**Six-axis industrial robot arm, 10 kg payload**

**Who needs it**
- System integrators who build loading, handling and gluing cells for small machine shops. They reuse plinths and grippers, and their own fitters install and service the arm.

**Work**
- Payload 10 kg, centre of gravity up to 80 mm ahead of the tool flange and 50 mm off its axis.
- Reach 1.4 m, from the vertical axis to the wrist centre.
- Turn at least 150° each way about the vertical; bend the wrist at least 120° each way.
- Speed at least 180°/s on the three main axes, 330°/s on the next two, 500°/s on the last.
- Repeatability ±0.1 mm.
- Pass a round machine hatch of 220 mm, 500 mm deep, at any roll of the forearm, with nothing loose alongside.

**Fits to**
- Plinths 300 mm square, four M16 anchors on a 220 mm square; connectors may overhang behind.
- Grippers to ISO 9409-1-50-4-M6.
- A separate control cabinet, 220 V AC.

**Safety and surroundings**
- IP54, among coolant splashes.
- Every axis holds its pose when power fails.
- Mechanical limits on the three main axes. A runaway may cost a cheap part, not a link.

**Installation and service**
- At most 180 kg, lifted at one point.
- Two shifts a day, with no planned cable change in three years.
- Position is kept while switched off. Any battery is changed without opening the motor wiring.

**Volume and cost**
- 400 a year.
- Works cost up to 9,000 dollars without the cabinet.

**Our means**
- A medium-sized machine builder with turning, milling, grinding, sheet metal, welding and painting. Regional suppliers offer moulding, forging, gear cutting, extrusion, foundry work, rubber goods, electronics and printing.

## Design

## What 1.4 m and 10 kg ask of the joints

I number the axes J1 to J6 from the floor. J2 stands 150 mm ahead of J1, the lower arm is 600 long, and the wrist centre lies 640 along and 130 above J3. Reach is 150 + 600 + √(640² + 130²) = 1,403 mm.

Stretched out, the payload hangs 1.44 m from J2: 98 N × 1.44 = 141 N m. Estimated masses of 28 kg at 0.3 m, 16 at 0.65, 11 at 1.0 and 3.4 at 1.3 add 336. J2 therefore holds about 477 N m at rest. The same sum for J3 gives 157.

The 130 offset lets the forearm's hollow drive pass above J3, whose motor and reducer fill its own axis.

## Where the motors and the beam go

| Choice | Taken | Rejected |
|---|---|---|
| J1 drive | Motor beside the axis, gear pair, hollow reducer | Motor on the axis: it blocks the middle, and twelve leads must follow the turret's 340° outside |
| Lower arm | One hollow beam beside the turret | A fork: a second beam of some 20 kg takes 160 kg to the 180 limit |
| Wrist drives | Motors across the forearm, belts to the wrist | Motor on the J5 axis: 100 long on a seat 49 from the centre, it reaches 149; the hatch allows 110 |
| Links | Sand castings | Milled from solid: most of each block becomes chips, against the cost aim |

The single beam is eccentric. Elbow, forearm and payload put 396 N × 0.125 m = 50 N m of twist into it, so it is a closed box, 50 deep and about 112 wide at the waist. At the lower cable window J2's peak gives 1,500 N m / 65 cm³ = 23 MPa. Tripled for the notch at the window, that is about 70 MPa, against a fatigue strength of some 180 for soft ductile iron. Strength is ample; ductile iron is there for stiffness.

## Six drives against their loads

| Axis | Ratio | Motor N m × ratio | Axis rated / peak, N m | Load at rest, N m | Motor rpm at axis speed / limit |
|---|---|---|---|---|---|
| J1 | 116.6 | 746 | 490 / 1,225 | none | 3,890 at 200°/s / 5,000 |
| J2 | 121 | 774 | 600 / 1,500 | 477 | 4,030 at 200°/s / 5,000 |
| J3 | 126 | 403 | 245 / 612 | 157 | 4,200 at 200°/s / 5,000 |
| J4 | 90 | 114 | 35 / 98 | 21 | 5,550 at 370°/s / 6,000 |
| J5 | 75 | 48 | 25 / 56 | 21 | 4,625 at 370°/s / 5,000 |
| J6 | 50 | 32 | 16 / 34 | 5 | 5,000 at 600°/s / 5,000 |

Motor torques are before losses. Top speeds lie above the motors' rated 3,000 rpm, so they serve moves, not continuous turning.

J1 to J3 have cycloidal reducers with main bearings. J4 to J6 have strain wave units. J4's bearing may carry 580 N m and sees up to about 500 when J3 pulls at its peak.

J1's teeth are each thinned by 0.08 mm. The 0.16 of play at radius 86, divided by the following 32.54:1, is about 0.09 mm at the flange 1.5 m out. That is why the gear pair sits before the reducer.

## A wrist that passes the hatch

The two 60 mm motors lie side by side across the forearm, with their shafts to opposite sides. One belt drives J5. The other drives a cross shaft and mitre gears to J6. Over the belt covers the wrist is 166 wide, and its corners sweep a circle of 194 when the forearm rolls.

The wrist head runs in a fork: J5's reducer on one side, a 40 × 52 × 7 bearing on the other. The bearing's holder floats 0.2 in its bore and centres itself before it is tightened, so the two bearings don't fight.

## Pieces and processes at 400 a year

| Pieces | Material | Process |
|---|---|---|
| Base | cast iron | sand cast, milled |
| Turret, lower arm | ductile iron | sand cast, machined |
| Elbow housing and cover, forearm | aluminium A356 | sand cast, milled |
| Wrist head, battery cover | 6061-T6 | milled |
| Belt covers | ABS | injection moulded |
| Centre gear; pinion | 42CrMo4; 16MnCr5 | hobbed, hardened, ground |
| J4 flange and sleeve, bearing holder, pulleys | 6061-T6 | turned, then drilled or grooved where needed |
| Tool flange, bearing cartridge, cross shaft, J1 sleeve | C45 | turned |
| Motor plates, caps, brackets, bottom cover, pulley washers | S235 | laser cut; brackets bent |
| Pinion washer; connector plate | C45; 6061-T6 | laser cut |
| J1 and J2 stop pins | S355 | turned, left soft |
| Gaskets; battery board | NBR; FR4 | die cut; etched |

Sand casting asks for draft, generally 1.5°, and 3 mm of stock on machined faces. Iron stays low in the arm; aluminium sits beyond J3, where each kilogram loads two joints. One mould makes both belt covers, and one motor plate serves three drives.

Motors, reducers, bearings, seals, belts, mitre gears and connectors are bought.

## Stops that may bend

J1 and J2 stop at 20 mm soft steel pins in polyurethane bushes. A runaway of J1 at its motor's 5,000 rpm carries about ½ × 65 kg m² × (4.49 rad/s)² = 655 J, besides the rotor's share. The pin is meant to bend before the casting breaks, and is then replaced. But it yields right through at about 470 N m, so it would have to bend by some 80°, and the lug could ride over it. The pins of J1 and J2 must be resized for this before release. J3 meets hardened 16 mm pins, and J5 a buffer in the fork's throat. At J3 the aluminium elbow would give before such a pin, so before release these too must become pins that bend first; their size and the room they need have to be worked out.

## Twelve leads, four joints to pass

Each motor has a power lead and an encoder lead. All rise through a 44 mm bore in J1. Eight go on over J2, through the lower arm and over J3 into the elbow. Four pass J4 to the wrist.

At J2 and J3 a clip holds the bundle on the joint's axis, so the loop twists but keeps its length. J1 twists the leads by 170° over 0.7 m, or 243° per metre; they are made for 360. The loops stand out beside the hubs, clear of the forearm.

The encoder battery sits behind the base under a cover of its own, outside the plate that closes the wiring room.

## Putting it together

The J1 gearing goes into the turret, and the turret onto the base, bolted from below. The J2 drive and lower arm follow. The elbow is built on a bench with the J3 and J4 drives, then hung on the arm. The wrist is built into the forearm, which is bolted on with a long driver from the front. Wrist motors and belts come next, then harness and covers. The hub caps are bedded in sealant, on their rims and on the boss under the harness bracket. Belts go on before the washers that guide them, and are tightened by sliding the motor plates.

## Check against the brief

| Target | Verdict |
|---|---|
| 10 kg, 80 ahead, 50 off axis | Met at rest: every load is under its axis rating; the torques over a working cycle have still to be worked out |
| Reach 1.4 m | Met: 1,403 mm |
| Turn 150°, bend 120° | Met: 170° and 135° each way |
| Speeds | Met: 200, 370 and 600°/s; J6 loses about 7°/s when J5 turns against it at full speed |
| ±0.1 mm | To be tested; J1's gear play takes much of it |
| Hatch 220, 500 deep | Met: 194 across, and over 600 from the flange back to the elbow and its harness |
| Plinth, anchors, tool flange | Met: foot 270 square, holes on 220, ISO pattern |
| 220 V | Met: all six motors are rated for it |
| IP54 | To be tested; the hub caps have no gasket, and are bedded in sealant |
| Hold without power | Met: brakes give J2 8 × 121 = 968 N m against 477, J3 403 against 157, J4 117 and J5 97 against 21, and J6 65 against 5; J1 carries no load at rest |
| Mechanical limits, cheap failure | Limits fitted on all three; cheap failure missed at J3, whose pins put the elbow casting at risk; J1's pin is too slight by the sum above, so its and J2's must be resized; the runaway is to be tested |
| 180 kg, one lifting point | Met: 160 kg estimated; one M10 thread takes an eye bolt rated 230 kg |
| Two shifts, cables for three years | To be tested |
| Position kept, battery access | Met, as long as the battery is changed with the cabinet switched on and its stop button pressed, since the fitter is within the arm's reach; the stop opens the drives' motor supply only, and their control supply keeps the encoders on |
| 9,000 dollars | Not costed, and quotes are needed before release; castings, the shared cover mould and the shared motor plate serve it |

Weak spots:
- J2's peak puts 12.6 kN on its stop pin, 26 mm or more above the seat: at least 420 MPa, over S355's yield. The pin can take a set without any runaway. It must grow thicker, and the turret round it be checked against the larger force.
- J4 has no hard stop. At 195° each way the wrist leads would twist by about 400° per metre or more, above their 360. Until tests clear more, the controller holds J4 to 120° each way, or about 250° per metre; the tool can still take every angle, with the wrist bent the other way where needed.

The model still has J3's hardened pins.

design.py (build123d, millimetres) builds the pieces and their assembly, and ends with product, the parts list, where each made piece names the folder of its shop programs. Its other words: bodies: what moves as one, the first standing still; joins: how the copies of a body hold; joints: a tree, each at 0 in the pose drawn; couples: gears, screws, belts and cables; cables: drawn only; order: each copy with the way it comes from, and how far; show: about six seconds of the product at work; stands: false if it is held, hung or bolted down; mounted: what a wall, door or bench holds; yearly: how many are made in a year; spec: the ratings, loads, sizes and flows of such a product; drives: what moves each axis; tools: tool points with their payload; tolerances: datums, sizes and fits that matter, by piece. Part 1 of 5:

FILE: design.py
"""Six-axis industrial robot arm: 10 kg payload, 1.4 m reach, cast links, AC servo motors, cycloidal and strain wave reducers."""

import functools
import math
from bisect import bisect
from itertools import accumulate
from typing import NamedTuple

from build123d import *


# Each link is drawn as seen from the side, in its zero position: X forward, Y up, Z across toward the lower arm.
# Castings part on a plane across Z. "Near" is -Z, the motors' side; "far" is +Z.

# ---------------------------------------------------------------- axes
SHOULDER_X, SHOULDER_Y = 150, 368  # J2 ahead of J1, and above the floor
ARM_LENGTH = 600  # J2 to J3
ELBOW_OFFSET = 130  # J3 to the forearm's axis
FOREARM_LENGTH = 640  # J3 to the wrist centre, along the forearm
WRIST_LENGTH = 105  # wrist centre to the tool flange
ARM_LEAN, WRIST_BEND = 30, 90
DRAFT, STOCK = 1.5, 3  # of sand castings: hubs and sides lean away from the parting


class Motor(NamedTuple):
    """AC servo motor with holding brake and absolute encoder. Its flange face is z = 0, the shaft points to +z, the sockets to +x."""
    frame: float
    flange: float
    pilot: float
    circle: float
    screw: float
    shaft: float
    shoulder: float  # where the hub seats
    nose: float  # end of the shaft
    key: tuple  # width, length
    end_screw: float
    stack: tuple  # across flats, to the end of the stator
    brake: tuple  # diameter, to the end of the brake
    cap: tuple  # diameter, to the end of the encoder
    sockets: tuple  # (thread, along, height) for power and encoder; the two never take the same plug


class Reducer(NamedTuple):
    """Closed reducer unit with its own output bearing. The input side of its flange is z = 0, the output looks to +z."""
    flange: tuple  # diameter, thickness
    case_screws: tuple  # thread, count, circle
    pilot: tuple  # diameter, length on the input side
    body: tuple  # diameter, height on the output side
    output: tuple  # diameter, height of its face
    output_screws: tuple  # thread, count, circle
    bore: float  # round the input shaft
    dowel: tuple  # diameter and length of the diamond pin that clocks the output, and its distance from the axis
    rings: tuple = ()  # bores of the O-rings in flange and output
    tapped: float = 2  # depth of the output's threads, in diameters
    recess: tuple = ()  # diameter and depth, in the middle of the output


FLAT = 0  # in place of a thread: a flat socket, whose plug is held by two screws
MOTOR_100 = Motor(100, 12, 95, 115, 8, 19, 5, 45, (6, 25), 6, (94, 150), (92, 184), (74, 244), ((40, 150, 50), (17, 218, 40)))
MOTOR_80 = Motor(80, 10, 70, 90, 6, 19, 5, 35, (6, 25), 6, (79, 118), (78, 142), (70, 188), ((23, 104, 42), (17, 168, 37)))
MOTOR_60 = Motor(60, 7, 50, 70, 5, 14, 11, 24.5, (5, 12), 5, (59, 72), (58, 80), (54, 100), ((FLAT, 38, 30), (10, 76, 30)))
MOTOR_60_LONG = MOTOR_60._replace(stack=(59, 92), brake=(58, 100), cap=(54, 120), sockets=((FLAT, 58, 30), (10, 96, 30)))
PILOT_HEIGHT = 3  # of the motors
DOWEL, WRIST_DOWEL, DOWEL_PLAY = (6, 16), (4, 10), 0.05  # diamond pins: diameter and length
DOWEL_GRIP, DOWEL_ROOM = 0.016, 1  # on a pin's shank, the upper limit of n6; between its head and the floor of the reducer's hole
J1_UNIT = Reducer((222, 18), (8, 12, 204), (182, 30), (182, 33), (166, 38), (10, 12, 136), 67, (*DOWEL, 68), (185, 90))
J2_UNIT = Reducer((183, 20), (8, 16, 168), (150, 22), (150, 44), (132, 48), (10, 12, 100), 23, (*DOWEL, 50), (152, 40))
J3_UNIT = Reducer((133, 18), (6, 12, 121), (104, 20), (108, 38), (94, 42), (8, 8, 70), 23, (*DOWEL, 35), (107, 40))
# The bearing of J4 may carry 580 N m; forearm and payload put 105 on it at rest, and 470 at the peak torque of J3.
J4_UNIT = Reducer((147, 11), (5, 12, 132), (115, 32.5), (115, 24), (97, 25), (5, 12, 72), 44.6, (*WRIST_DOWEL, 36), tapped=1.5, recess=(49, 2))
J5_UNIT = Reducer((88, 7), (3, 12, 80), (56, 3), (70, 28), (54, 31), (4, 8, 35), 19, (*WRIST_DOWEL, 17.5))
J6_UNIT = Reducer((76, 7), (3, 8, 68), (58, 24), (58, 11), (46, 15), (4, 6, 22), 13, (*WRIST_DOWEL, 13))
RATIOS = {"J1": 32.54, "J2": 121, "J3": 126, "J4": 50, "J5": 50, "J6": 50}  # of the reducers
PILOT_PLAY = 0.08  # off the large pilots of the cycloidal reducers
CORD, GROOVE_WIDTH, GROOVE_DEPTH = 2, 2.7, 1.55  # O-rings in a face
GASKET_SHEET, GASKET = 1, 0.8  # flat gaskets of 50 Shore A as cut, and as their screws squeeze them
PLAY, SLIP, GRIP = 0.03, 0.02, 0.02  # off a made spigot and the pilots of the wrist's reducers; off a shaft in a hub; the interference of a bearing seat
STOP_PIN, STOP_DEPTH, BUFFER_D, BUFFER_LENGTH, BUFFER_STRETCH = 16, 30, 24, 20, 0.6  # J3 stops at hardened pins in polyurethane
BENDING_PIN, BENDING_LEVER, BENDING_BUFFER, BOND = 20, 26, (30, 40), 0.05  # the buffer's diameter and length; the gap for retaining compound
# With the lower arm upright, the forearm level and the flange forward, a gauge enters a pair of holes (J1, J5) or notches across each joint
ZERO_GAUGE, ZERO_NOTCH, ZERO_DEPTH = 6, 5, 8  # width; how far a notch goes in, and along the axis

# ---------------------------------------------------------------- base
FOOT, FOOT_CORNER, FOOT_THICK = 270, 28, 20
ANCHOR_PITCH, ANCHOR_HOLE, ANCHOR_SEAT = 220, 18, 16  # M16 anchors
BASE_R, BASE_WAIST, BASE_RING_R = 127, 120, 128
BASE_RING_Y, BASE_TOP, BASE_WALL = 120, 149, 13
DECK_UNDER = 92
TAIL_X, TAIL_HALF, BOX_X, BOX_HALF, BOX_LOW, BOX_HIGH = -148, 60, -181, 80, 8, 124  # neck and connector box behind the base
J1_SEAT = 150  # the reducer's case under the turret
J1_OUTPUT = J1_SEAT - J1_UNIT.output[1]
WELL_R, LIP_R, LEDGE_Y, SKIRT_GAP = 112.5, 115.5, 145, 1  # the turret's skirt hangs over a lip, and keeps splashes out of the well round the reducer
WEEPS, WEEP_D = [(x, J1_OUTPUT + 2) for x in (-20, 20)], 6  # x, y: open holes on the far side drain the well below the reducer's seal
DRAIN_ANGLE, DRAIN_Y = 45, 133  # the well is flushed through this plug
SKIRT_Y = LEDGE_Y + SKIRT_GAP
J1_BUFFER_X, J1_BUFFER_Y = -146, SKIRT_Y - BENDING_LEVER
J1_ZERO_X, ZERO_BOSS_R = 136, 8  # a boss in front, under the turret's lug
OUTLET_Y, OUTLET_SEAT, OUTLET_RISER = 102, 118.5, 30  # used grease leaves J1 through the deck, on the far side
PASSAGE_HALF, PASSAGE_TOP = 49, 82  # of the leads, through the neck
BASE_EARTH, BASE_EARTH_X = (60, -56), -161  # y, z
SLEEVE_OD, SLEEVE_ID, SLEEVE_END, SLEEVE_TOP = 50, 44, 235, 242  # cable way through J1
ENTRY_D, ENTRY_THICK, ENTRY_CIRCLE = 74, 5, 64  # the plate that grips the leads on top of it
BOTTOM_D, BOTTOM_SCREWS, BOTTOM_SEAT, BOTTOM_THICK = 252, (12, 240), 8, 3  # cover under the base

# ---------------------------------------------------------------- turret
DRUM_R, DRUM_TOP = 120, 226
J1_LUG_END, J1_LUG_TOP, J1_LUG_HALF, J1_LUG_SLOPE = 152, 180, 5.5, 15  # a wedge: its reach, top, half width at the tip, and flanks
BARREL_R, BARREL_NEAR, BARREL_FAR, RECESS_R = 101, -28, 98, 87
WEB_NEAR, WEB_FAR, WEB_HEEL, CHIN, FRONT_WALL = 46, 70, -58, 122, 16  # the neck: a web on the far side and a wall in front
GEAR_MODULE, PINION_TEETH, GEAR_TEETH, GEAR_LOW, GEAR_HIGH = 2, 24, 86, 188, 202
J1_MOTOR_X = -GEAR_MODULE * (PINION_TEETH + GEAR_TEETH) / 2
J1_MOTOR_Y, BULGE_R, BULGE_LOW = 236, 45, 167
J1_BEARING, J1_BEARING_Y = (60, 78, 10), 210
J1_SEAL, J1_SEAL_Y = (50, 72, 8), 222
INPUT_SEAL, INPUT_SEAL_DEPTH = (35, 52, 7), 15  # behind the motors of J2 and J3
FILL_Y = 190
J2_MOTOR_Z, OUTPUT_Z = -2, 116  # motor seat; output faces of J2 and J3
J2_SEAT, J3_SEAT = OUTPUT_Z - J2_UNIT.output[1], OUTPUT_Z - J3_UNIT.output[1]
J2_BUFFER_R, J2_BUFFER_ANGLES, J2_BOSS, J2_BOSS_FOOT = 119, (185, 270), 20, 16  # stop pins, from +X round J2; radius and underside of their bosses
WEB_WINDOW = (24, 282, 34)  # x, y, diameter: the harness goes through to the far side

# ---------------------------------------------------------------- lower arm
ARM_NEAR, ARM_PARTING, ARM_FAR, ARM_WALL = 100, 118, 150, 8
SHOULDER_R, ELBOW_R = 94, 76
ARM_HALF = (65, 56, 58)  # half its width at the shoulder, the waist and the elbow; its far side is flat
HUB_FLOOR = 134  # under the heads of the hub screws
LUG_Z, J2_LUG, J3_LUG = 80, (105, 130, 68, 92), (86, 108, 253, 287)  # stop lugs: radii, and angles from +X
J2_BUFFER_Z = LUG_Z - BENDING_LEVER
HUB_BOSS, BRACKET_PITCH = 50, 18  # in the middle of each hub, and the two screws of the harness bracket on it
HUB_CAPS, CAP_THICK = {"J2": (122, 140), "J3": (90, 108)}, 2  # pocket and cap
ARM_WINDOWS, WINDOW = (185, 430), (36, 96)  # the harness goes in and out
ARM_WEEP = (-20, 96)  # lets condensed water out of the hollow

# ---------------------------------------------------------------- elbow
HUB_R, HUB_NEAR, HUB_FAR, J3_RECESS_R, J3_MOTOR_Z = 81, -20, 98, 62, -2
RIM_R, RIM_LENGTH = 74.5, 12  # the hub's far end is turned down
BOX_REAR, NOSE_X, NOSE_R, ELBOW_WALL = -52, 93, 74, 7
BOX_UNDER, BOX_TOP, BOX_SIDE, BOX_FULL = 60, 232, 70, 3.4
ELBOW_ROWS = [  # x, underside, top, half width, fullness
    (BOX_REAR - STOCK - 2, BOX_UNDER, BOX_TOP, BOX_SIDE, BOX_FULL), (10, BOX_UNDER, BOX_TOP, BOX_SIDE, BOX_FULL), (48, BOX_UNDER, BOX_TOP, BOX_SIDE, 3.2),
    (68, 59, 220, 71, 2.7), (86, 56, 207, NOSE_R, 2.15), (NOSE_X + STOCK + 2, ELBOW_OFFSET - NOSE_R, ELBOW_OFFSET + NOSE_R, NOSE_R, 2)]
REAR_COVER_DEPTH, REAR_COVER_EDGE, REAR_COVER_WALL = 47, 14, 5
REAR_SCREWS = [(BOX_TOP - 9, 0), (BOX_UNDER + 9, 0), *[(y, z) for y in (108, 184) for z in (-59, 59)]]  # y, z
MOUNT_PAD, MOUNT_HOLES = (-40, 44, 26, 235), [(x, z) for x in (-28, 32) for z in (-16, 16)]  # for the user's valves: x from, to, half width, height
# The robot is lifted by one DIN 580 eye bolt M10 in the middle of this pad, 760 above its centre of mass. With the lower arm 6 degrees back
# and the forearm level it hangs within 2 degrees of upright
EYE, EYE_THREAD = (2, 0), 17  # x, z
J4_SEAT, BULKHEAD_X, J4_MOTOR_X = NOSE_X, 62, 27
ELBOW_CLIP, ELBOW_CLIP_Z = (50, 165), BOX_SIDE + 2
J3_BUFFER_R, J3_BUFFER_ANGLES = 97, (31, 74)
J3_BUFFER_Z, J3_BOSS, J3_BOSS_FOOT = 75, 17, 38  # bosses of the stop pins: top, radius, underside
ELBOW_INLET, INLET = (-6, 144), (34, 70)  # the harness goes in on the far side
ELBOW_OUTLET, OUTLET_D = (-32, -35), 22  # x, z: the leads of J3 come out below

# ---------------------------------------------------------------- forearm and wrist
J4_OUTPUT = J4_SEAT + J4_UNIT.output[1]
RING_R, RING_X, COLLAR_X, COLLAR_CIRCLE = 74, 128, 141, 135  # the J4 flange ends at RING_X, the forearm's collar at COLLAR_X
COLLAR_SPREAD = 11  # the collar's screws stand in pairs beside the ribs, where a straight driver passes the motor box
TUBE_R, TUBE_END_R, RIB_R, RIB_WIDTH, FOREARM_WALL = 50, 47, 54, 12, 7
FORK_R, FORK_SPAN, FORK_SIDE = 59, 245, 61  # the far beam and its cover are as large as the near ones
FORK_REAR = FOREARM_LENGTH - FORK_SPAN
FORK_GAP, FORK_THROAT = 42, 102  # half the gap between the beams, and its depth from the wrist centre
TRAY_R, TRAY_Z, TRAY_FLOOR = 45, 49, 10  # belt room in each side
COVER_R, COVER_DEPTH, COVER_WALL, COVER_EDGE = 57, 21, 2.5, 8
COVER_SCREW_R, COVER_SEAT = 50, 3
HEAD_R, HEAD_HALF, HEAD_SHOULDER, SNOUT_R, J6_SEAT = 48, 39, 46, 38, 76
HEAD_BORE, HEAD_FLOOR, HEAD_FAR = 44, -19, 34
TOOL_D, TOOL_PILOT, TOOL_CIRCLE, TOOL_BORE, TOOL_STEP = 76, 63, 50, 31.5, 6  # ISO 9409-1-50-4-M6
J5_BEARING, J5_BEARING_Z = (40, 52, 7), 46
J5_STOP_X, J5_STOP_PIN, J5_BUFFER = FOREARM_LENGTH - 83, (12, 100), (35, 40)  # the snout meets a buffer across the fork's throat at 138 degrees
J5_ZERO, J5_GAUGE = (51, 36), 4  # radius and angle of the zero holes, under the near cover
SHAFT_BEARING, SHAFT_SEAL = (15, 28, 7), (15, 26, 7)  # 6902, and the lip seal between the two
MITRE_MODULE, MITRE_TEETH, MITRE_BACK, MITRE_BORE, MITRE_HUB, MITRE_TOE = 1.25, 20, 24, 10, 20, 9.25
MITRE_KEY, MITRE_SHIM, MITRE_WASHER = (3, 10), (10, 16, 0.5), (4.3, 12, 1)  # the shims are chosen to set the mesh
HEAD_PLUGS, HEAD_PLUG_SEAT = [(0, -10), (0, 16)], -44.5  # y, z: the gear room is filled with NLGI 00 grease through one, and vents through the other
WRIST_RING, J6_CORD, CORNER_GROOVE = 44, 1.5, 1.4  # O-rings of the gear room; those round a pilot lie in a chamfer of so many cords

CLIP_BORE, CLIP_REACH, CLIP_HEIGHT, CLIP_WIDTH, CLIP_FOOT = 23, 21, 13.5, 15, 2  # P-clips of the harness
BRACKET_THICK, BRACKET_CLIP, BRACKET_FOOT, BRACKET_EDGE = 3, 56, 12, 10  # holds a clip so high above a hub cap, on the joint's axis
WINDOW_HALF, TIE_X, TIE_STRAP, TIE_LOOP = 31.5, 388, (3.6, 1.2), (7.5, 35)  # a tie holds the wrist's leads to the edge of the motor window

# ---------------------------------------------------------------- belts (HTD 5M)
BELT_PITCH, BELT_WIDTH = 5, 9
BELTS = {"J4": (20, 36, 50), "J5": (20, 30, 120), "J6": (20, 20, 80)}  # teeth of motor pulley, driven pulley and belt
PULLEY_WIDTH, PULLEY_FLANGE, PULLEY_GROOVE, PULLEY_DEPTH = 14, 2, 3, 2.16
PLATE, PLATE_SCREWS, PLATE_SLIDE = (62, 88, 5), (12, 38), 4  # motor plate: along the belt, across, thick


def belt_centres(axis):
    """The distance between the pulleys at which the belt is taut."""
    small, large, teeth = BELTS[axis]
    free, step = (teeth - (small + large) / 2) * BELT_PITCH, (large - small) * BELT_PITCH / (2 * math.pi)
    return (free + math.sqrt(free ** 2 - 8 * step ** 2)) / 4


J4_MOTOR_Y = ELBOW_OFFSET + belt_centres("J4")
J5_MOTOR_X, J6_MOTOR_X = FOREARM_LENGTH - belt_centres("J5"), FOREARM_LENGTH - belt_centres("J6")


# ================================================================ shapes that many pieces share
UP = (Align.CENTER, Align.CENTER, Align.MIN)
DOWN = (Align.CENTER, Align.CENTER, Align.MAX)
PITCH = {2: 0.4, 3: 0.5, 4: 0.7, 5: 0.8, 6: 1, 8: 1.25, 10: 1.5}
CLEARANCE = {2: 2.4, 3: 3.4, 4: 4.5, 5: 5.5, 6: 6.6, 8: 9, 10: 11}


def polar(radius, angle, centre=(0, 0)):
    return centre[0] + radius * math.cos(math.radians(angle)), centre[1] + radius * math.sin(math.radians(angle))


def ring(count, circle, centre=(0, 0)):
    """A bolt circle that straddles the axes."""
    return [polar(circle / 2, (k + 0.5) * 360 / count, centre) for k in range(count)]


def hull(*circles):
    """The face that a band round the circles (x, y, r) takes in, counterclockwise."""
    normals = []
    for (x0, y0, r0), (x1, y1, r1) in zip(circles, circles[1:] + circles[:1]):
        normals.append(math.degrees(math.atan2(y1 - y0, x1 - x0) - math.acos((r0 - r1) / math.hypot(x1 - x0, y1 - y0))))
    edges = []
    for k, (x, y, r) in enumerate(circles):
        start, end, after = normals[k - 1], normals[k], circles[(k + 1) % len(circles)]
        edges.append(Edge.make_three_point_arc(*(polar(r, start + (end - start) % 360 * f, (x, y)) for f in (0, 0.5, 1))))
        edges.append(Edge.make_line(polar(r, end, (x, y)), polar(after[2], end, after)))
    return Face(Wire(edges))


def corners(x0, y0, x1, y1, r):
    """The circles whose hull is a rounded rectangle, or a slot."""
    return tuple(dict.fromkeys([(x0 + r, y0 + r, r), (x1 - r, y0 + r, r), (x1 - r, y1 - r, r), (x0 + r, y1 - r, r)]))


def drafted(outline, near, far, parting=0, draft=DRAFT, far_draft=None):
    """The outline drawn from the parting to near and to far, with draft."""
    face = (Face.make_rect(2000, 2000) & outline).faces()[0]
    with BuildPart() as prism:
        for way, height, angle in ((1, far - parting, far_draft or draft), (-1, parting - near, draft)):
            if height > 0:
                half = Solid.extrude_taper(face, (0, 0, height), angle)
                add((half if half.center().Z * way > 0 else half.mirror(Plane.XY)).translate((0, 0, parting)))
    return prism.part


def spun(profile, about="Z", centre=(0, 0, 0), rounds=None):
    """The profile [(radius, height), ...] turned about an axis through centre; rounds gives radii for its corners by their number."""
    outline = Face(Wire.make_polygon([(r, h) for r, h in profile]))
    for k, radius in (rounds or {}).items():
        outline = outline.fillet_2d(radius, outline.vertices().sort_by_distance((*profile[k], 0))[:1])
    plane = {"X": Plane(centre, (0, 0, 1), (0, 1, 0)), "Y": Plane(centre, (0, 0, 1), (-1, 0, 0)), "Z": Plane(centre, (1, 0, 0), (0, -1, 0))}[about]
    return Solid.revolve(outline.moved(plane.location), 360, Axis(centre, plane.y_dir))


def barrel(radius, near, far, centre=(0, 0), edge=3):
    """A round hub along Z, with draft from the parting at z = 0 and rounded ends."""
    lean = math.tan(math.radians(DRAFT))
    return spun([(0, near), (radius + near * lean, near), (radius, 0), (radius - far * lean, far), (0, far)], "Z", (*centre, 0), {1: edge, 3: edge})


def section(x, y0, y1, half, fullness):
    """The outline across X at x, from y0 to y1 and half to each side of the parting. Fullness 2 is an ellipse, 6 nearly square."""
    y, wide, edges = (y0 + y1) / 2, (y1 - y0) / 2, []
    for high in (half, -half):
        lean = math.tan(math.radians(DRAFT)) * half
        turns = [k * math.pi / 400 for k in range(401)]
        rise = [abs(math.sin(t)) ** (2 / fullness) if 0 < k < 400 else 0 for k, t in enumerate(turns)]
        fine = [Vector(x, y + (wide - lean * r) * math.copysign(abs(math.cos(t)) ** (2 / fullness), math.cos(t)), high * r) for t, r in zip(turns, rise)]
        run = [0, *accumulate((b - a).length for a, b in zip(fine, fine[1:]))]
        spots = [(bisect(run, s := run[-1] * k / 12) - 1, s) for k in range(1, 12)]
        points = [fine[0], *(fine[i] + (fine[i + 1] - fine[i]) * ((s - run[i]) / (run[i + 1] - run[i])) for i, s in spots), fine[-1]]
        ways = [Vector(0, -lean, way * high).normalized() * (run[-1] / 12) for way in (1, -1)]
        edges.append(Edge.make_spline(points, ways, parameters=list(range(13)), scale=False))
    return Wire(edges)


def flowing(rows, wall=0, count=16):
    """A smooth solid along X through rows (x, y0, y1, half, fullness), less wall all round."""
    steps = [math.hypot(b[0] - a[0], b[2] - a[2]) for a, b in zip(rows, rows[1:])]
    rates = [[(v - u) / h for u, v in zip(a, b)] for a, b, h in zip(rows, rows[1:], steps)]
    slopes = [rates[0], *([2 * p * q / (p + q) if p * q > 0 else 0 for p, q in zip(a, b)] for a, b in zip(rates, rates[1:])), rates[-1]]
    outlines = []
    for i in range(count):
        s, k = i * sum(steps) / (count - 1), 0
        while k < len(steps) - 1 and s > steps[k]:
            s, k = s - steps[k], k + 1
        t, h = s / steps[k], steps[k]
        x, y0, y1, half, fullness = [(1 + 2 * t) * (1 - t) ** 2 * a + t * (1 - t) ** 2 * h * p + t * t * (3 - 2 * t) * b + t * t * (t - 1) * h * q
                                     for a, b, p, q in zip(rows[k], rows[k + 1], slopes[k], slopes[k + 1])]
        outlines.append(section(x, y0 + wall, y1 - wall, half - wall, fullness))
    return Solid.make_loft(outlines)


def at_height(shape, axis, height):
    """The edges that lie flat at that height."""
    return shape.edges().filter_by(lambda e: all(abs(getattr(e.position_at(t), axis) - height) < 0.01 for t in (0, 0.37, 1)))


# ---------------------------------------------------------------- machined features
# A side is all that is cut from one direction. Heights are the piece's own coordinates along that direction, and
# places are its other two: (x, y) from +-Z, (x, z) from +-Y, (y, z) from +-X.
class Bore(NamedTuple):
    what: str
    d: float
    top: float
    floor: float
    at: tuple = ((0, 0),)
    core: float = 0  # what is open already
    lead: float = 0  # chamfer at the mouth of a fit
    island: float = 0  # what stays in the middle


class Flat(NamedTuple):
    what: str
    outline: tuple  # two corners and their radius
    top: float
    floor: float
    pocket: bool = False  # else the cutter runs out over the edges


class Holes(NamedTuple):
    what: str
    d: float
    top: float
    depth: float  # of the thread, or the full diameter
    at: tuple
    kind: str = "drill"  # or tap, ream
    through: bool = False
    fine: float = 0
    point: float = 140  # the drill's

    @property
    def pitch(self):
        return self.fine or PITCH[self.d]

    @property
    def drill(self):
        """Diameter, and depth of the full diameter."""
        if self.kind == "tap":
            return round(self.d - self.pitch + 0.001, 1), self.depth + (0 if self.through else 3 * self.pitch)
        return (round(self.d - 0.2, 1), self.depth + (0 if self.through else 0.5)) if self.kind == "ream" else (self.d, self.depth)


def zero_notch(centre, radius, top, floor, way=1, deep=ZERO_NOTCH):
    """A notch for the zero gauge in a rim of that radius, on the one or the other side of the centre."""
    ends = sorted(centre[0] + way * r for r in (radius - deep, radius + 10))
    return Flat("zero notch", (ends[0], centre[1] - ZERO_GAUGE / 2, ends[1], centre[1] + ZERO_GAUGE / 2, ZERO_GAUGE / 2), top, floor, True)


def dowel_hole(unit, top, depth=0, centre=(0, 0), **more):
    """The seat of the pin that clocks a reducer's output, H7 for an n6 shank; it goes through if its depth is given."""
    d, length, radius = unit.dowel
    return Holes("dowel", d, top, depth or length / 2 + DOWEL_ROOM, [polar(radius, 0, centre)], "ream", bool(depth), **more)


def side_plane(way):
    """The plane that looks that way, and a function that gives a place in its coordinates."""
    normal = Vector(*[(way[1] == a) * int(way[0] + "1") for a in "XYZ"])
    plane = Plane((0, 0, 0), (0, 1, 0) if way[1] == "X" else (1, 0, 0), normal)
    flip = tuple(plane.y_dir)[1 if way[1] == "Z" else 2]
    return plane, lambda a, b: (a, b * flip)


def cutters(way, cuts):
    """What the cuts of one side take away, one list of solids for each."""
    (plane, place), sign = side_plane(way), int(way[0] + "1")
    for cut in cuts:
        top = sign * cut.top
        if isinstance(cut, Flat):
            (x0, y0), (x1, y1) = place(*cut.outline[:2]), place(*cut.outline[2:4])
            face = hull(*corners(x0, min(y0, y1), x1, max(y0, y1), cut.outline[4]))
            yield [Solid.extrude(face, (0, 0, top - sign * cut.floor)).moved(plane.location * Pos(Z=sign * cut.floor))]
            continue
        r = cut.d / 2
        if isinstance(cut, Bore):
            floor, inner = sign * cut.floor, cut.island / 2
            profile = [(inner, floor), (r, floor), *([(r, top - cut.lead), (r + cut.lead, top)] if cut.lead else [(r, top)]), (inner, top)]
        else:
            pilot, deep = cut.drill
            step = [(pilot / 2, top - deep), (pilot / 2, top - cut.depth)] if deep > cut.depth else []
            profile = [(0, top - deep - (0 if cut.through else pilot / 2 / math.tan(math.radians(cut.point / 2)))), *step, (r, top - cut.depth), (r, top), (0, top)]
        tool = spun(profile)
        yield [tool.moved(plane.location * Pos(*place(*p))) for p in cut.at]


def machined(blank, sides):
    with BuildPart() as piece:
        add(blank)
        for way, cuts in sides.items():
            for tools in cutters(way, cuts):
                add(tools, mode=Mode.SUBTRACT)
    return piece.part


# ================================================================ base: grey iron
BOX_MID = (BOX_LOW + BOX_HIGH) / 2
BOX_OPENING = (BOX_LOW + 15, -BOX_HALF + 15, BOX_HIGH - 15, BOX_HALF - 15)  # y, z to y, z
BOX_SCREWS = [(BOX_MID + y, z) for y in (-50, 50) for z in (-62, 0, 62)]
ANCHORS = [(x * ANCHOR_PITCH / 2, z * ANCHOR_PITCH / 2) for x in (-1, 1) for z in (-1, 1)]
FLOOR_PINS = [(x * 122, 78) for x in (-1, 1)]
JACKS = [(x * 70, z * 122) for x in (-1, 1) for z in (-1, 1)]  # threads for levelling screws
DRAIN_TURN = Rot(Y=DRAIN_ANGLE)  # brings the drain plug round to the near side


@functools.cache
def base_skin():
    with BuildPart() as skin:
        add(drafted(hull(*corners(-FOOT / 2, -20, FOOT / 2, FOOT_THICK, 4)), -FOOT / 2, FOOT / 2, draft=1.1))  # foot
        with BuildSketch(Plane.XZ):
            RectangleRounded(FOOT + 2, FOOT - 2, FOOT_CORNER)
        extrude(amount=40, both=True, mode=Mode.INTERSECT)
        add(spun([(0, 0), (BASE_R + 4, 0), (BASE_R + 4, FOOT_THICK), (BASE_R, FOOT_THICK + 4), (BASE_WAIST, BASE_RING_Y - 3), (BASE_RING_R, BASE_RING_Y + 1),
                  (BASE_RING_R, BASE_TOP + STOCK + 1), (0, BASE_TOP + STOCK + 1)], "Y", rounds={3: 6, 4: 5, 5: 3}))  # column and top ring
        add(drafted(hull(*corners(TAIL_X - 14, BOX_LOW + 3, -90, BOX_HIGH - 3, 8)), -TAIL_HALF, TAIL_HALF))  # neck
        with BuildPart():  # connector box
            add(drafted(hull(*corners(BOX_X - STOCK - 1, BOX_LOW, TAIL_X, BOX_HIGH, 3)), -BOX_HALF, BOX_HALF, draft=1.1))
        add(spun([(0, 110), (17, 110), (15, J1_BUFFER_Y + STOCK), (0, J1_BUFFER_Y + STOCK)], "Y", (J1_BUFFER_X, 0, 0)))  # seat of the J1 stop
        add(drafted(hull(*corners(BASE_RING_R - 10, BASE_RING_Y + 4, J1_ZERO_X + ZERO_BOSS_R, LEDGE_Y + STOCK, 3)), -ZERO_BOSS_R, ZERO_BOSS_R, draft=3))  # zero boss
        add(drafted(hull(*corners(-250, -STOCK - 2, 250, 200, 5)), -150, 150, draft=1.1), mode=Mode.INTERSECT)  # stock below
    return skin.part


@functools.cache
def base_room(reach=10):
    """The inside of the base, open below, on top and behind by reach."""
    low, inner, under, top = -STOCK - reach, BASE_R - BASE_WALL, DECK_UNDER - STOCK, BASE_TOP + STOCK
    y0, z0, y1, z1 = BOX_OPENING
    with BuildPart() as room:
        add(spun([(0, low), (inner, low), (inner, FOOT_THICK), (inner - 5, under), (21, under), (21, J1_OUTPUT + STOCK), (78, J1_OUTPUT + STOCK), (88, 126), (108, 126),
                  (109, top), (BASE_RING_R + 8, top), (BASE_RING_R + 8, top + reach), (0, top + reach)], "Y", rounds={3: 8, 8: 3}))
        with BuildSketch(Plane.YZ.offset(-90)):  # cable passage
            with Locations(((y0 + 1 + PASSAGE_TOP) / 2, 0)):
                RectangleRounded(PASSAGE_TOP - y0 - 1, 2 * PASSAGE_HALF, 10)
        extrude(amount=TAIL_X + 70)
        with BuildSketch(Plane.YZ.offset(TAIL_X - 11)):  # room for the connectors and the board
            with Locations((BOX_MID, 0)):
                RectangleRounded(y1 - y0, z1 - z0, 8)
        extrude(amount=BOX_X - STOCK - reach - TAIL_X + 11)
        with BuildSketch(Plane.YZ.offset(TAIL_X - 10)):  # pad of the earth screw
            add(hull((*BASE_EARTH, 6.5), (BASE_EARTH[0], -BOX_HALF + 10, 6.5)))
        extrude(amount=BASE_EARTH_X - 2 - TAIL_X + 10, dir=(1, 0, 0), mode=Mode.SUBTRACT)
        add(spun([(0, PASSAGE_TOP + 2), (16, PASSAGE_TOP + 2), (16, y1 + 2), (0, y1 + 2)], "Y", (J1_BUFFER_X, 0, 0)), mode=Mode.SUBTRACT)  # wall round the stop pin
    return room.part


BASE_SIDES = {
    "-Y": [
        Flat("foot", (-FOOT / 2 - 8, -FOOT / 2 - 8, FOOT / 2 + 8, FOOT / 2 + 8, 5), -STOCK - 3, 0),
        Bore("seat of the bottom cover", BOTTOM_D + 2, 0, BOTTOM_SEAT, core=222),
        Bore("seat of the reducer screws", 164, DECK_UNDER - STOCK - 1, DECK_UNDER, core=40),
        Bore("lead-in of the cable sleeve", SLEEVE_OD + 1, DECK_UNDER, DECK_UNDER + 1.5, core=40),
        Holes("reducer screws", CLEARANCE[10], DECK_UNDER, 27, ring(*J1_UNIT.output_screws[1:]), through=True),
        Holes("cover screws", 5, BOTTOM_SEAT, 9, ring(*BOTTOM_SCREWS), "tap"),
        Holes("anchors", ANCHOR_HOLE, 0, FOOT_THICK + 1, ANCHORS, through=True),
        Holes("floor pins", 10, 0, FOOT_THICK + 1, FLOOR_PINS, "ream", True)],
    "+Y": [
        Bore("top", 2 * BASE_RING_R + 2, BASE_TOP + STOCK + 1, BASE_TOP, core=210),
        Bore("ledge", 2 * (J1_ZERO_X + ZERO_BOSS_R + 2), BASE_TOP, LEDGE_Y, island=2 * LIP_R),
        Bore("room for the case screws", 2 * WELL_R, BASE_TOP, 122, core=170),
        Bore("room for the reducer", J1_UNIT.body[0] + 4, 122, J1_OUTPUT + 4, core=150),
        Bore("reducer seat", J1_UNIT.output[0], J1_OUTPUT + 4, J1_OUTPUT, core=44, lead=0.5),
        Bore("seat of the cable sleeve", SLEEVE_OD, J1_OUTPUT, DECK_UNDER - 0.5, core=40, lead=0.3),
        Bore("buffer seat", BENDING_BUFFER[0] + 4, BOX_HIGH + 1, J1_BUFFER_Y, [(J1_BUFFER_X, 0)]),
        Bore("anchor seats", 34, FOOT_THICK + 1, ANCHOR_SEAT, ANCHORS),
        dowel_hole(J1_UNIT, J1_OUTPUT),
        Holes("zero hole", ZERO_GAUGE, LEDGE_Y, LEDGE_Y - BASE_RING_Y - 4, [(J1_ZERO_X, 0)], "ream", True),
        Holes("grease way", 5, J1_OUTPUT, J1_OUTPUT - OUTLET_Y, [(0, OUTLET_RISER)]),
        Holes("stop pin", BENDING_PIN, J1_BUFFER_Y, STOP_DEPTH, [(J1_BUFFER_X, 0)], "ream")],
    "-X": [
        Flat("connector face", (BOX_LOW - 6, -BOX_HALF - 6, BOX_HIGH + 6, BOX_HALF + 6, 5), BOX_X - STOCK - 2, BOX_X),
        Bore("earth seat", 14, BASE_EARTH_X - STOCK, BASE_EARTH_X, [BASE_EARTH]),
        Holes("plate screws", 5, BOX_X, 12, BOX_SCREWS, "tap"),
        Holes("earth screw", 4, BASE_EARTH_X, 8, [BASE_EARTH], "tap")],
    "+Z": [
        Bore("outlet seat", 18, OUTLET_SEAT + STOCK + 1, OUTLET_SEAT, [(0, OUTLET_Y)]),
        Holes("grease outlet", 10, OUTLET_SEAT, 11, [(0, OUTLET_Y)], "tap", fine=1),
        Holes("grease way", 8.5, OUTLET_SEAT, OUTLET_SEAT - OUTLET_RISER, [(0, OUTLET_Y)]),
        Holes("weep holes", WEEP_D, BASE_WAIST + 1, BASE_WAIST - J1_UNIT.output[0] / 2 - 1, WEEPS)]}
JACK_SIDE = {"-Y": [Holes("reliefs", 14, -STOCK - 2, STOCK + 8, JACKS, point=118), Holes("levelling screws", 8, 6, FOOT_THICK - 6, JACKS, "tap", True)]}
DRAIN_SIDE = {"-Z": [
    Bore("drain seat", 22, -BASE_RING_R - 1, -BASE_RING_R + 1.5, [(0, DRAIN_Y)]),
    Holes("drain", 16, -BASE_RING_R + 1.5, 16, [(0, DRAIN_Y)], "tap", True, 1.5)]}


@functools.cache
def make_base():
    with BuildPart() as base:
        add(machined(machined(base_skin() - base_room(), JACK_SIDE), BASE_SIDES))
        for tools in cutters("-Z", DRAIN_SIDE["-Z"]):
            add([tool.moved(DRAIN_TURN.inverse()) for tool in tools], mode=Mode.SUBTRACT)
    return base.part


# ================================================================ turret: ductile iron
SHOULDER = (SHOULDER_X, SHOULDER_Y)
J1_MOTOR, J1_MOTOR_FLOOR = (J1_MOTOR_X, 0), J1_MOTOR_Y - PILOT_HEIGHT - GROOVE_DEPTH  # an O-ring lies under the pilot
J2_BUFFERS = [polar(J2_BUFFER_R, angle, SHOULDER) for angle in J2_BUFFER_ANGLES]
J2_PLUGS = [polar(66, angle, SHOULDER) for angle in (90, 270)]
ENTRY_SCREWS = [polar(ENTRY_CIRCLE / 2, angle) for angle in range(0, 360, 90)]


def stop_boss(centre, radius, angle, size, foot, top):
    """Carries a stop pin, and runs into the hub beside it."""
    return drafted(hull(*[(*polar(r, angle, centre), size) for r in (radius, radius - 20)]), foot, top, foot)


def neck_outline(inset=0):
    return hull((WEB_HEEL + 22, DRUM_TOP - 16, 8), (CHIN - 22 - inset, DRUM_TOP - 16, 8), (*SHOULDER, BARREL_R - 3 - inset))


@functools.cache
def turret_skin():
    with BuildPart() as skin:
        add(spun([(0, SKIRT_Y - 10), (DRUM_R, SKIRT_Y - 10), (DRUM_R, DRUM_TOP + 2), (0, DRUM_TOP + 2)], "Y"))  # drum
        add(drafted(hull(*corners(-200, SKIRT_Y - STOCK - 2, 200, DRUM_TOP, 5)), -150, 150, draft=1.1), mode=Mode.INTERSECT)
        fillet(skin.edges().filter_by(lambda e: e.center().Y > DRUM_TOP - 5 and e.geom_type != GeomType.LINE), 5)
        add(spun([(0, DRUM_TOP - 8), (46, DRUM_TOP - 8), (41, SLEEVE_TOP + STOCK - 1), (0, SLEEVE_TOP + STOCK)], "Y", rounds={2: 2}))  # boss round the cable sleeve
        add(spun([(0, BULGE_LOW - 2), (BULGE_R, BULGE_LOW), (BULGE_R + 1, J1_MOTOR_Y - 6), (0, J1_MOTOR_Y - 6)], "Y", (J1_MOTOR_X, 0, 0), {1: 8}))  # pinion case
        with BuildPart():  # motor pad
            add(drafted(hull(*corners(J1_MOTOR_X - 53, J1_MOTOR_Y - 18, J1_MOTOR_X + 55, J1_MOTOR_Y + STOCK + 1, 2)), -54, 54, draft=1.1))
            add(spun([(0, 200), (68, 200), (68, 250), (0, 250)], "Y", (J1_MOTOR_X, 0, 0)), mode=Mode.INTERSECT)
        with BuildPart():  # J1 stop lug
            add(drafted(hull(*corners(DRUM_R - 10, SKIRT_Y - STOCK, J1_LUG_END, J1_LUG_TOP, 3)), -20, 20, draft=3))
            with BuildSketch(Plane.XZ.offset(-J1_LUG_TOP - 1)):
                root = J1_LUG_HALF + (J1_LUG_END - DRUM_R + 12) * math.tan(math.radians(J1_LUG_SLOPE))
                Polygon((DRUM_R - 12, -root), (J1_LUG_END, -J1_LUG_HALF), (J1_LUG_END + 2, 0), (J1_LUG_END, J1_LUG_HALF), (DRUM_R - 12, root), align=None)
            extrude(amount=50, mode=Mode.INTERSECT)
        with BuildPart():  # neck, with the bay under the J2 motor
            add(drafted(neck_outline(), BARREL_NEAR + 3, WEB_FAR))
            add(turret_bay(), mode=Mode.SUBTRACT)
        add(barrel(BARREL_R, BARREL_NEAR, BARREL_FAR + STOCK, SHOULDER, 2.5))
        for angle in J2_BUFFER_ANGLES:
            add(stop_boss(SHOULDER, J2_BUFFER_R, angle, J2_BOSS, J2_BOSS_FOOT, J2_BUFFER_Z + STOCK))
    return skin.part


def turret_bay():
    """The open side of the neck, between its front wall and its web."""
    with BuildPart() as bay:
        with BuildSketch(Plane.XY.offset(WEB_NEAR)) as outline:
            add(hull((WEB_HEEL - 30, DRUM_TOP - 24, 8), (CHIN - 58, DRUM_TOP - 24, 8),
                     (SHOULDER_X - 4, SHOULDER_Y + 4, BARREL_R - FRONT_WALL - 7), (WEB_HEEL, SHOULDER_Y + 60, 8)))
            with Locations(SHOULDER):
                Circle(BARREL_R - 2, mode=Mode.SUBTRACT)
            fillet(outline.vertices().group_by(Axis.X)[-1], 6)
        extrude(amount=-WEB_NEAR - 90)
    return bay.part


@functools.cache
def turret_rooms(reach=10):
    """Gear case of J1, and the way through the shoulder."""
    low, near, far = J1_SEAT - STOCK - reach, BARREL_NEAR - reach, BARREL_FAR + STOCK + reach
    gear_case = spun([(0, low), (88, low), (87, J1_BEARING_Y - STOCK), (32, J1_BEARING_Y - STOCK), (21, J1_SEAL_Y),
                      (21, SLEEVE_TOP + STOCK + reach), (0, SLEEVE_TOP + STOCK + reach)], "Y", rounds={2: 4})
    pinion_case = spun([(0, 180), (26, 180), (27, J1_MOTOR_Y + STOCK + reach), (0, J1_MOTOR_Y + STOCK + reach)], "Y", (J1_MOTOR_X, 0, 0), {1: 3})
    shoulder = spun([(0, near), (RECESS_R + 1, near), (RECESS_R, J2_MOTOR_Z - STOCK), (16, J2_MOTOR_Z - STOCK),
                     (16, 20), (84, 20), (84, 44), (71, 48), (71, J2_SEAT + STOCK),
                     (89, J2_SEAT + STOCK), (90, far), (0, far)], "Z", (*SHOULDER, 0), {2: 3, 5: 6, 6: 3})
    return gear_case + pinion_case, shoulder


def motor_seat(motor, centre, z, plugs):
    """Near side of a shoulder or elbow hub: motor pilot, input seal, screws and grease plugs."""
    return [
        Bore("motor pilot", motor.pilot, z, z + PILOT_HEIGHT + 1, [centre], core=30, lead=0.5),
        Bore("input seal", INPUT_SEAL[1], z + PILOT_HEIGHT + 1, z + INPUT_SEAL_DEPTH, [centre], core=30, lead=1),
        Bore("way of the input gear", 40, z + INPUT_SEAL_DEPTH, 22, [centre], core=30),
        Holes("motor screws", motor.screw, z, 15, ring(4, motor.circle, centre), "tap"),
        Holes("grease plugs", 10, z, 23, plugs, "tap", True, 1)]


def reducer_seat(unit, centre, seat, outside):
    """Far side of a shoulder or elbow hub: the reducer's case sinks into it."""
    thread, count, circle = unit.case_screws
    return [
        Bore("rim", 2 * outside + 2, HUB_FAR + STOCK + 1, HUB_FAR, [centre], core=unit.flange[0] - 10),
        Bore("reducer seat", unit.flange[0] + 3, HUB_FAR, seat, [centre], core=unit.pilot[0] - 12),
        Bore("reducer pilot", unit.pilot[0], seat, seat - unit.pilot[1] - 3, [centre], core=unit.pilot[0] - 12, lead=0.5),
        Holes("case screws", thread, seat, 2 * thread + 2, ring(count, circle, centre), "tap")]


def stop_room(place, reach):
    """The seat of a J2 stop pin, and the room that it bends into: so far from the pin toward -x, -y, +x and +y."""
    (x, y), (left, down, right, up) = place, reach
    return Flat("room of a stop pin", (x - left, y - down, x + right, y + up, 16), WEB_FAR + 1, J2_BUFFER_Z, True)


TURRET_SIDES = {
    "-Y": [
        Bore("skirt", 2 * DRUM_R + 2, SKIRT_Y - STOCK - 3, SKIRT_Y, core=170),
        Flat("underside of the lug", (DRUM_R - 14, -22, J1_LUG_END + 14, 22, 12), SKIRT_Y - STOCK - 1, SKIRT_Y, True),
        Bore("reducer seat", 2 * (LIP_R + SKIRT_GAP), SKIRT_Y, J1_SEAT, core=170),
        Bore("reducer pilot", J1_UNIT.pilot[0], J1_SEAT, J1_BEARING_Y - 2, core=170, lead=0.5),
        Bore("roof of the gear case", 176, J1_BEARING_Y - STOCK - 1, J1_BEARING_Y, core=56),
        Bore("gear bearing", J1_BEARING[1], J1_BEARING_Y, J1_BEARING_Y + J1_BEARING[2] + 0.5, core=40, lead=1),  # the outer ring slides in, and floats
        Bore("sleeve seal", J1_SEAL[1], J1_BEARING_Y + J1_BEARING[2] + 0.5, J1_SEAL_Y + J1_SEAL[2], core=40, lead=0.5),
        Bore("way of the sleeve", SLEEVE_OD + 2, J1_SEAL_Y + J1_SEAL[2], SLEEVE_TOP + STOCK + 1, core=40),
        Holes("case screws", 8, J1_SEAT, 15, ring(*J1_UNIT.case_screws[1:]), "tap"),
        Holes("entry screws", 4, J1_SEAL_Y + J1_SEAL[2], SLEEVE_TOP - J1_SEAL_Y - J1_SEAL[2], ENTRY_SCREWS, "tap", True),
        Holes("zero hole", ZERO_GAUGE, SKIRT_Y, J1_LUG_TOP - SKIRT_Y, [(J1_ZERO_X, 0)], "ream", True)],
    "+Y": [
        Flat("motor seat", (J1_MOTOR_X - 58, -58, J1_MOTOR_X + 58, 58, 10), J1_MOTOR_Y + STOCK + 2, J1_MOTOR_Y, True),
        Bore("motor pilot", MOTOR_100.pilot, J1_MOTOR_Y, J1_MOTOR_FLOOR, [J1_MOTOR], core=50, lead=0.5),
        Bore("pinion case", 60, J1_MOTOR_FLOOR, 176, [J1_MOTOR]),
        Holes("motor screws", 8, J1_MOTOR_Y, 20, ring(4, MOTOR_100.circle, J1_MOTOR), "tap")],
    "+Z": [
        *reducer_seat(J2_UNIT, SHOULDER, J2_SEAT, BARREL_R),
        Bore("harness window", WEB_WINDOW[2], WEB_FAR + 1, WEB_NEAR - 1, [WEB_WINDOW[:2]]),
        stop_room(J2_BUFFERS[0], (24, 31, 17, 24)), stop_room(J2_BUFFERS[1], (31, 24, 24, 17)),
        zero_notch(SHOULDER, BARREL_R, HUB_FAR, HUB_FAR - ZERO_DEPTH, deep=13),
        Holes("stop pins", BENDING_PIN, J2_BUFFER_Z, STOP_DEPTH, J2_BUFFERS, "ream")],
    "-Z": [
        Bore("motor seat", 160, J2_MOTOR_Z - STOCK - 1, J2_MOTOR_Z, [SHOULDER], core=30),
        *motor_seat(MOTOR_100, SHOULDER, J2_MOTOR_Z, J2_PLUGS),
        Bore("filler seat", 18, -DRUM_R - 1, -DRUM_R + 2, [(0, FILL_Y)]),
        Holes("filler", 10, -DRUM_R + 2, 11, [(0, FILL_Y)], "tap", fine=1),
        Holes("grease way", 6, -DRUM_R + 2, 32, [(0, FILL_Y)], through=True)]}
ENTRY_SEAT = Bore("seat of the cable entry", 84, SLEEVE_TOP + STOCK + 1, SLEEVE_TOP, core=SLEEVE_OD + 2)


@functools.cache
def make_turret():
    return machined(machined(turret_skin() - turret_rooms(), {"+Y": [ENTRY_SEAT]}), TURRET_SIDES)


# ================================================================ lower arm: ductile iron
HUBS = {"J2": ((0, 0), J2_UNIT), "J3": ((0, ARM_LENGTH), J3_UNIT)}


def arm_beam(inset=0, ends=(0, ARM_LENGTH)):
    """The waisted outline between the hubs."""
    low, waist, high = (half - inset for half in ARM_HALF)
    with BuildSketch() as beam:
        with BuildLine():
            for side in (-1, 1):
                ThreePointArc((side * (low + 5), 0), (side * waist, 0.55 * ARM_LENGTH), (side * (high + 2), ARM_LENGTH))
            Line((-low - 5, 0), (low + 5, 0))
            Line((-high - 2, ARM_LENGTH), (high + 2, ARM_LENGTH))
        make_face()
        with Locations((0, sum(ends) / 2)):
            Rectangle(200, ends[1] - ends[0], mode=Mode.INTERSECT)
    return beam.face()


def stop_lug(centre, inner, outer, start, end):
    with BuildSketch() as lug:
        with BuildLine():
            for radius in (inner, outer):
                CenterArc(centre, radius, start, end - start)
            for angle in (start, end):
                Line(polar(inner, angle, centre), polar(outer, angle, centre))
        make_face()
        fillet(lug.vertices(), 4)
    return drafted(lug.face(), LUG_Z, ARM_NEAR + 2, ARM_NEAR + 2, draft=3)

@functools.cache
def arm_skin():
    with BuildSketch() as outline:
        add(arm_beam())
        Circle(SHOULDER_R)
        with Locations((0, ARM_LENGTH)):
            Circle(ELBOW_R)
        fillet(outline.vertices().filter_by(lambda v: 20 < v.Y < ARM_LENGTH - 20), 90)
    with BuildPart() as skin:
        add(drafted(outline.face(), ARM_NEAR, ARM_FAR, ARM_PARTING, 3, 8))
        fillet(at_height(skin.part, "Z", ARM_FAR), 12)
        fillet(at_height(skin.part, "Z", ARM_NEAR), 7)
        add(stop_lug((0, 0), *J2_LUG))
        add(stop_lug((0, ARM_LENGTH), *J3_LUG))
        for axis, (centre, unit) in HUBS.items():
            pocket, cap = (d / 2 for d in HUB_CAPS[axis])
            add(spun([(0, ARM_FAR - 2), (cap + 2, ARM_FAR - 2), (cap + 1, ARM_FAR + 1 + STOCK), (0, ARM_FAR + 1 + STOCK)], "Z", (*centre, 0)))  # seat of the cap
            add(spun([(HUB_BOSS / 2 + 2, ARM_FAR + 8), (HUB_BOSS / 2 + 3, HUB_FLOOR + STOCK), (pocket - 4, HUB_FLOOR + STOCK), (pocket - 3, ARM_FAR + 8)],
                     "Z", (*centre, 0), {1: 3, 2: 3}), mode=Mode.SUBTRACT)
            add(spun([(0, ARM_NEAR - 1), (unit.output[0] / 2 + 4, ARM_NEAR - 1), (unit.output[0] / 2 - 4, OUTPUT_Z - STOCK), (19, OUTPUT_Z - STOCK),
                      (17, ARM_PARTING), (0, ARM_PARTING)], "Z", (*centre, 0), {2: 3, 4: 2}), mode=Mode.SUBTRACT)
    return skin.part


@functools.cache
def arm_room(reach=10):
    """The hollow of the beam, and its two windows on the far side, open by reach."""
    with BuildPart() as room:
        with BuildSketch(Plane.XY.offset(ARM_NEAR + ARM_WALL)) as hollow:
            add(arm_beam(ARM_WALL + 4, (SHOULDER_R - 2, ARM_LENGTH - ELBOW_R + 4)))
            fillet(hollow.vertices(), 25)
        extrude(amount=ARM_FAR - ARM_NEAR - 2 * ARM_WALL)
        fillet(room.edges().filter_by(Plane.XY), 7)
        with BuildSketch(Plane.XY.offset(ARM_PARTING)):
            with Locations(*[(0, y) for y in ARM_WINDOWS]):
                SlotOverall(WINDOW[1], WINDOW[0], rotation=90)
        extrude(amount=ARM_FAR - ARM_PARTING + reach)
    return room.part


CAP_SEAT = ARM_FAR + 1
CAP_SCREWS = {axis: ring(4, sum(HUB_CAPS[axis]) / 2 + 1, centre) for axis, (centre, unit) in HUBS.items()}
HUB_CENTRES = [centre for centre, unit in HUBS.values()]
BRACKET_SCREWS = {"J2": (0, -BRACKET_PITCH), "J3": (0, ARM_LENGTH + BRACKET_PITCH)}  # beside the one in the middle
ARM_SIDES = {
    "-Z": [*(cut for axis, (centre, unit) in HUBS.items() for cut in (
               Bore(f"{axis} room for the reducer", unit.body[0] + 4, ARM_NEAR - 1, OUTPUT_Z - 3, [centre], core=unit.output[0] - 20),
               Bore(f"{axis} output seat", unit.output[0], OUTPUT_Z - 3, OUTPUT_Z, [centre], core=35, lead=0.5),
               dowel_hole(unit, OUTPUT_Z, centre=centre, point=118))),
           zero_notch(HUB_CENTRES[0], SHOULDER_R, ARM_NEAR - 1, ARM_NEAR + ZERO_DEPTH, 1, 10),
           zero_notch(HUB_CENTRES[1], ELBOW_R, ARM_NEAR - 1, ARM_NEAR + ZERO_DEPTH, -1, 10)],
    "+Z": [*(cut for axis, (centre, unit) in HUBS.items() for cut in (
               Bore(f"{axis} cap seat", HUB_CAPS[axis][1] + 6, CAP_SEAT + STOCK + 1, CAP_SEAT, [centre]),
               Bore(f"{axis} screw pocket", HUB_CAPS[axis][0], CAP_SEAT, HUB_FLOOR, [centre], island=HUB_BOSS),
               Holes(f"{axis} output screws", CLEARANCE[unit.output_screws[0]], HUB_FLOOR, HUB_FLOOR - OUTPUT_Z, ring(*unit.output_screws[1:], centre), through=True),
               Holes(f"{axis} cap screws", 4, CAP_SEAT, 9, CAP_SCREWS[axis], "tap", point=118))),
           Holes("bracket screws", 6, CAP_SEAT, 17, list(BRACKET_SCREWS.values()), "tap", point=118),
           Holes("weep hole", WEEP_D, ARM_FAR, 16, [ARM_WEEP], through=True)]}
CLIP_SIDE = {"+Z": [Holes("reliefs", 14, CAP_SEAT + STOCK + 1, STOCK + 6, HUB_CENTRES, point=118),
                    Holes("bracket screws", 6, CAP_SEAT - 5, CAP_SEAT - ARM_PARTING - 5, HUB_CENTRES, "tap", True)]}


@functools.cache
def make_lower_arm():
    return machined(machined(arm_skin() - arm_room(), CLIP_SIDE), ARM_SIDES)


# ================================================================ elbow and its rear cover: cast aluminium
J4_AXIS = (ELBOW_OFFSET, 0)  # y, z
J3_BUFFERS = [polar(J3_BUFFER_R, angle) for angle in J3_BUFFER_ANGLES]
J3_PLUGS = [polar(50, angle) for angle in (0, 270)]
J4_PLATE_SCREWS = [(J4_MOTOR_Y + y * PLATE_SCREWS[0], z * PLATE_SCREWS[1]) for y in (-1, 1) for z in (-1, 1)]
J4_PAD_X = J4_MOTOR_X + PLATE[2]


@functools.cache
def elbow_skin():
    x0, x1, half, high = MOUNT_PAD
    with BuildPart() as skin:
        add(drafted(hull((0, 0, HUB_R - 3), (74, 78, 16), (BOX_REAR + 14, 78, 10)), HUB_NEAR + 2, BOX_SIDE - 2))  # web from the hub up to the nose
        add(barrel(HUB_R, HUB_NEAR, HUB_FAR + STOCK, edge=2.5))
        add(spun([(0, HUB_NEAR - 1), (J3_RECESS_R + 2, HUB_NEAR - 1), (J3_RECESS_R + 1, J3_MOTOR_Z - STOCK), (0, J3_MOTOR_Z - STOCK)], rounds={2: 2}),
            mode=Mode.SUBTRACT)  # motor recess
        with BuildPart():  # box and nose, with drafted stock on both ends
            add(flowing(ELBOW_ROWS))
            add(drafted(hull(*corners(BOX_REAR - STOCK - 1, 0, NOSE_X + STOCK + 1, 300, 5)), -80, 80, draft=1.1), mode=Mode.INTERSECT)
        add(drafted(hull(*corners(x0, high - 16, x1, high + STOCK, 2)), -half, half))  # pad for the user's valves
        for angle in J3_BUFFER_ANGLES:
            add(stop_boss((0, 0), J3_BUFFER_R, angle, J3_BOSS, 0, J3_BUFFER_Z))
        add(drafted(hull((*ELBOW_CLIP, 13), (ELBOW_CLIP[0], ELBOW_CLIP[1] - CLIP_REACH - 1, 13)), 56, ELBOW_CLIP_Z + STOCK, 56, 5))  # seat of the harness clip
        add(drafted(hull((74, 27, 2.5), (78, 51, 3), (60, 51, 3)), HUB_NEAR - 1, -1, HUB_NEAR - 1, 3), mode=Mode.SUBTRACT)  # pocket ahead of the motor
    return skin.part


@functools.cache
def elbow_rooms(reach=10):
    """The room of the J4 drive, and the way through the hub, open by reach."""
    rows = [(BOX_REAR - 30, *ELBOW_ROWS[0][1:]), *ELBOW_ROWS[1:3], (BULKHEAD_X, *ELBOW_ROWS[3][1:])]
    front, far = NOSE_X + STOCK + reach, HUB_FAR + STOCK + reach
    with BuildPart() as room:
        add(flowing(rows, ELBOW_WALL, 8))
        for side in (-1, 1):  # pads of the motor plate
            with BuildSketch(Plane.YZ.offset(J4_PAD_X - STOCK)):
                with Locations((J4_MOTOR_Y + 4, side * (PLATE_SCREWS[1] + 14))):
                    RectangleRounded(2 * PLATE_SCREWS[0] + 42, 40, 6)
            extrude(amount=BULKHEAD_X - J4_PAD_X + 10, mode=Mode.SUBTRACT)
        with BuildSketch(Plane.YZ.offset(rows[0][0] - 1)):  # bosses of the cover screws
            for y, z in REAR_SCREWS:
                with Locations(Pos(y, z) * Rot(Z=90 if z else 0) * Pos(math.copysign(4, z or y - ELBOW_OFFSET), 0)):
                    SlotOverall(22, 14)
        extrude(amount=52, mode=Mode.SUBTRACT)
        add(spun([(0, J3_BOSS_FOOT), (14, J3_BOSS_FOOT), (J3_BOSS + 1, BOX_SIDE), (0, BOX_SIDE)], "Z", (*J3_BUFFERS[1], 0), {1: 4}), mode=Mode.SUBTRACT)
        eye = MOUNT_PAD[3] - EYE_THREAD
        add(spun([(0, eye), (12, eye), (18, BOX_TOP), (0, BOX_TOP)], "Y", (EYE[0], 0, EYE[1]), {1: 2}), mode=Mode.SUBTRACT)  # boss of the lifting eye
        nose = J4_UNIT.pilot[0] / 2 - STOCK - 1
        add(spun([(0, BULKHEAD_X - 4), (nose, BULKHEAD_X - 4), (nose, front), (0, front)], "X", (0, *J4_AXIS)))
    hub = spun([(0, J3_MOTOR_Z - STOCK - reach), (16, J3_MOTOR_Z - STOCK - reach), (16, 20), (52, 20), (52, 48), (48, 52),
                (48, J3_SEAT + STOCK), (64, J3_SEAT + STOCK), (65, far), (0, far)], rounds={3: 4})
    return room.part, hub
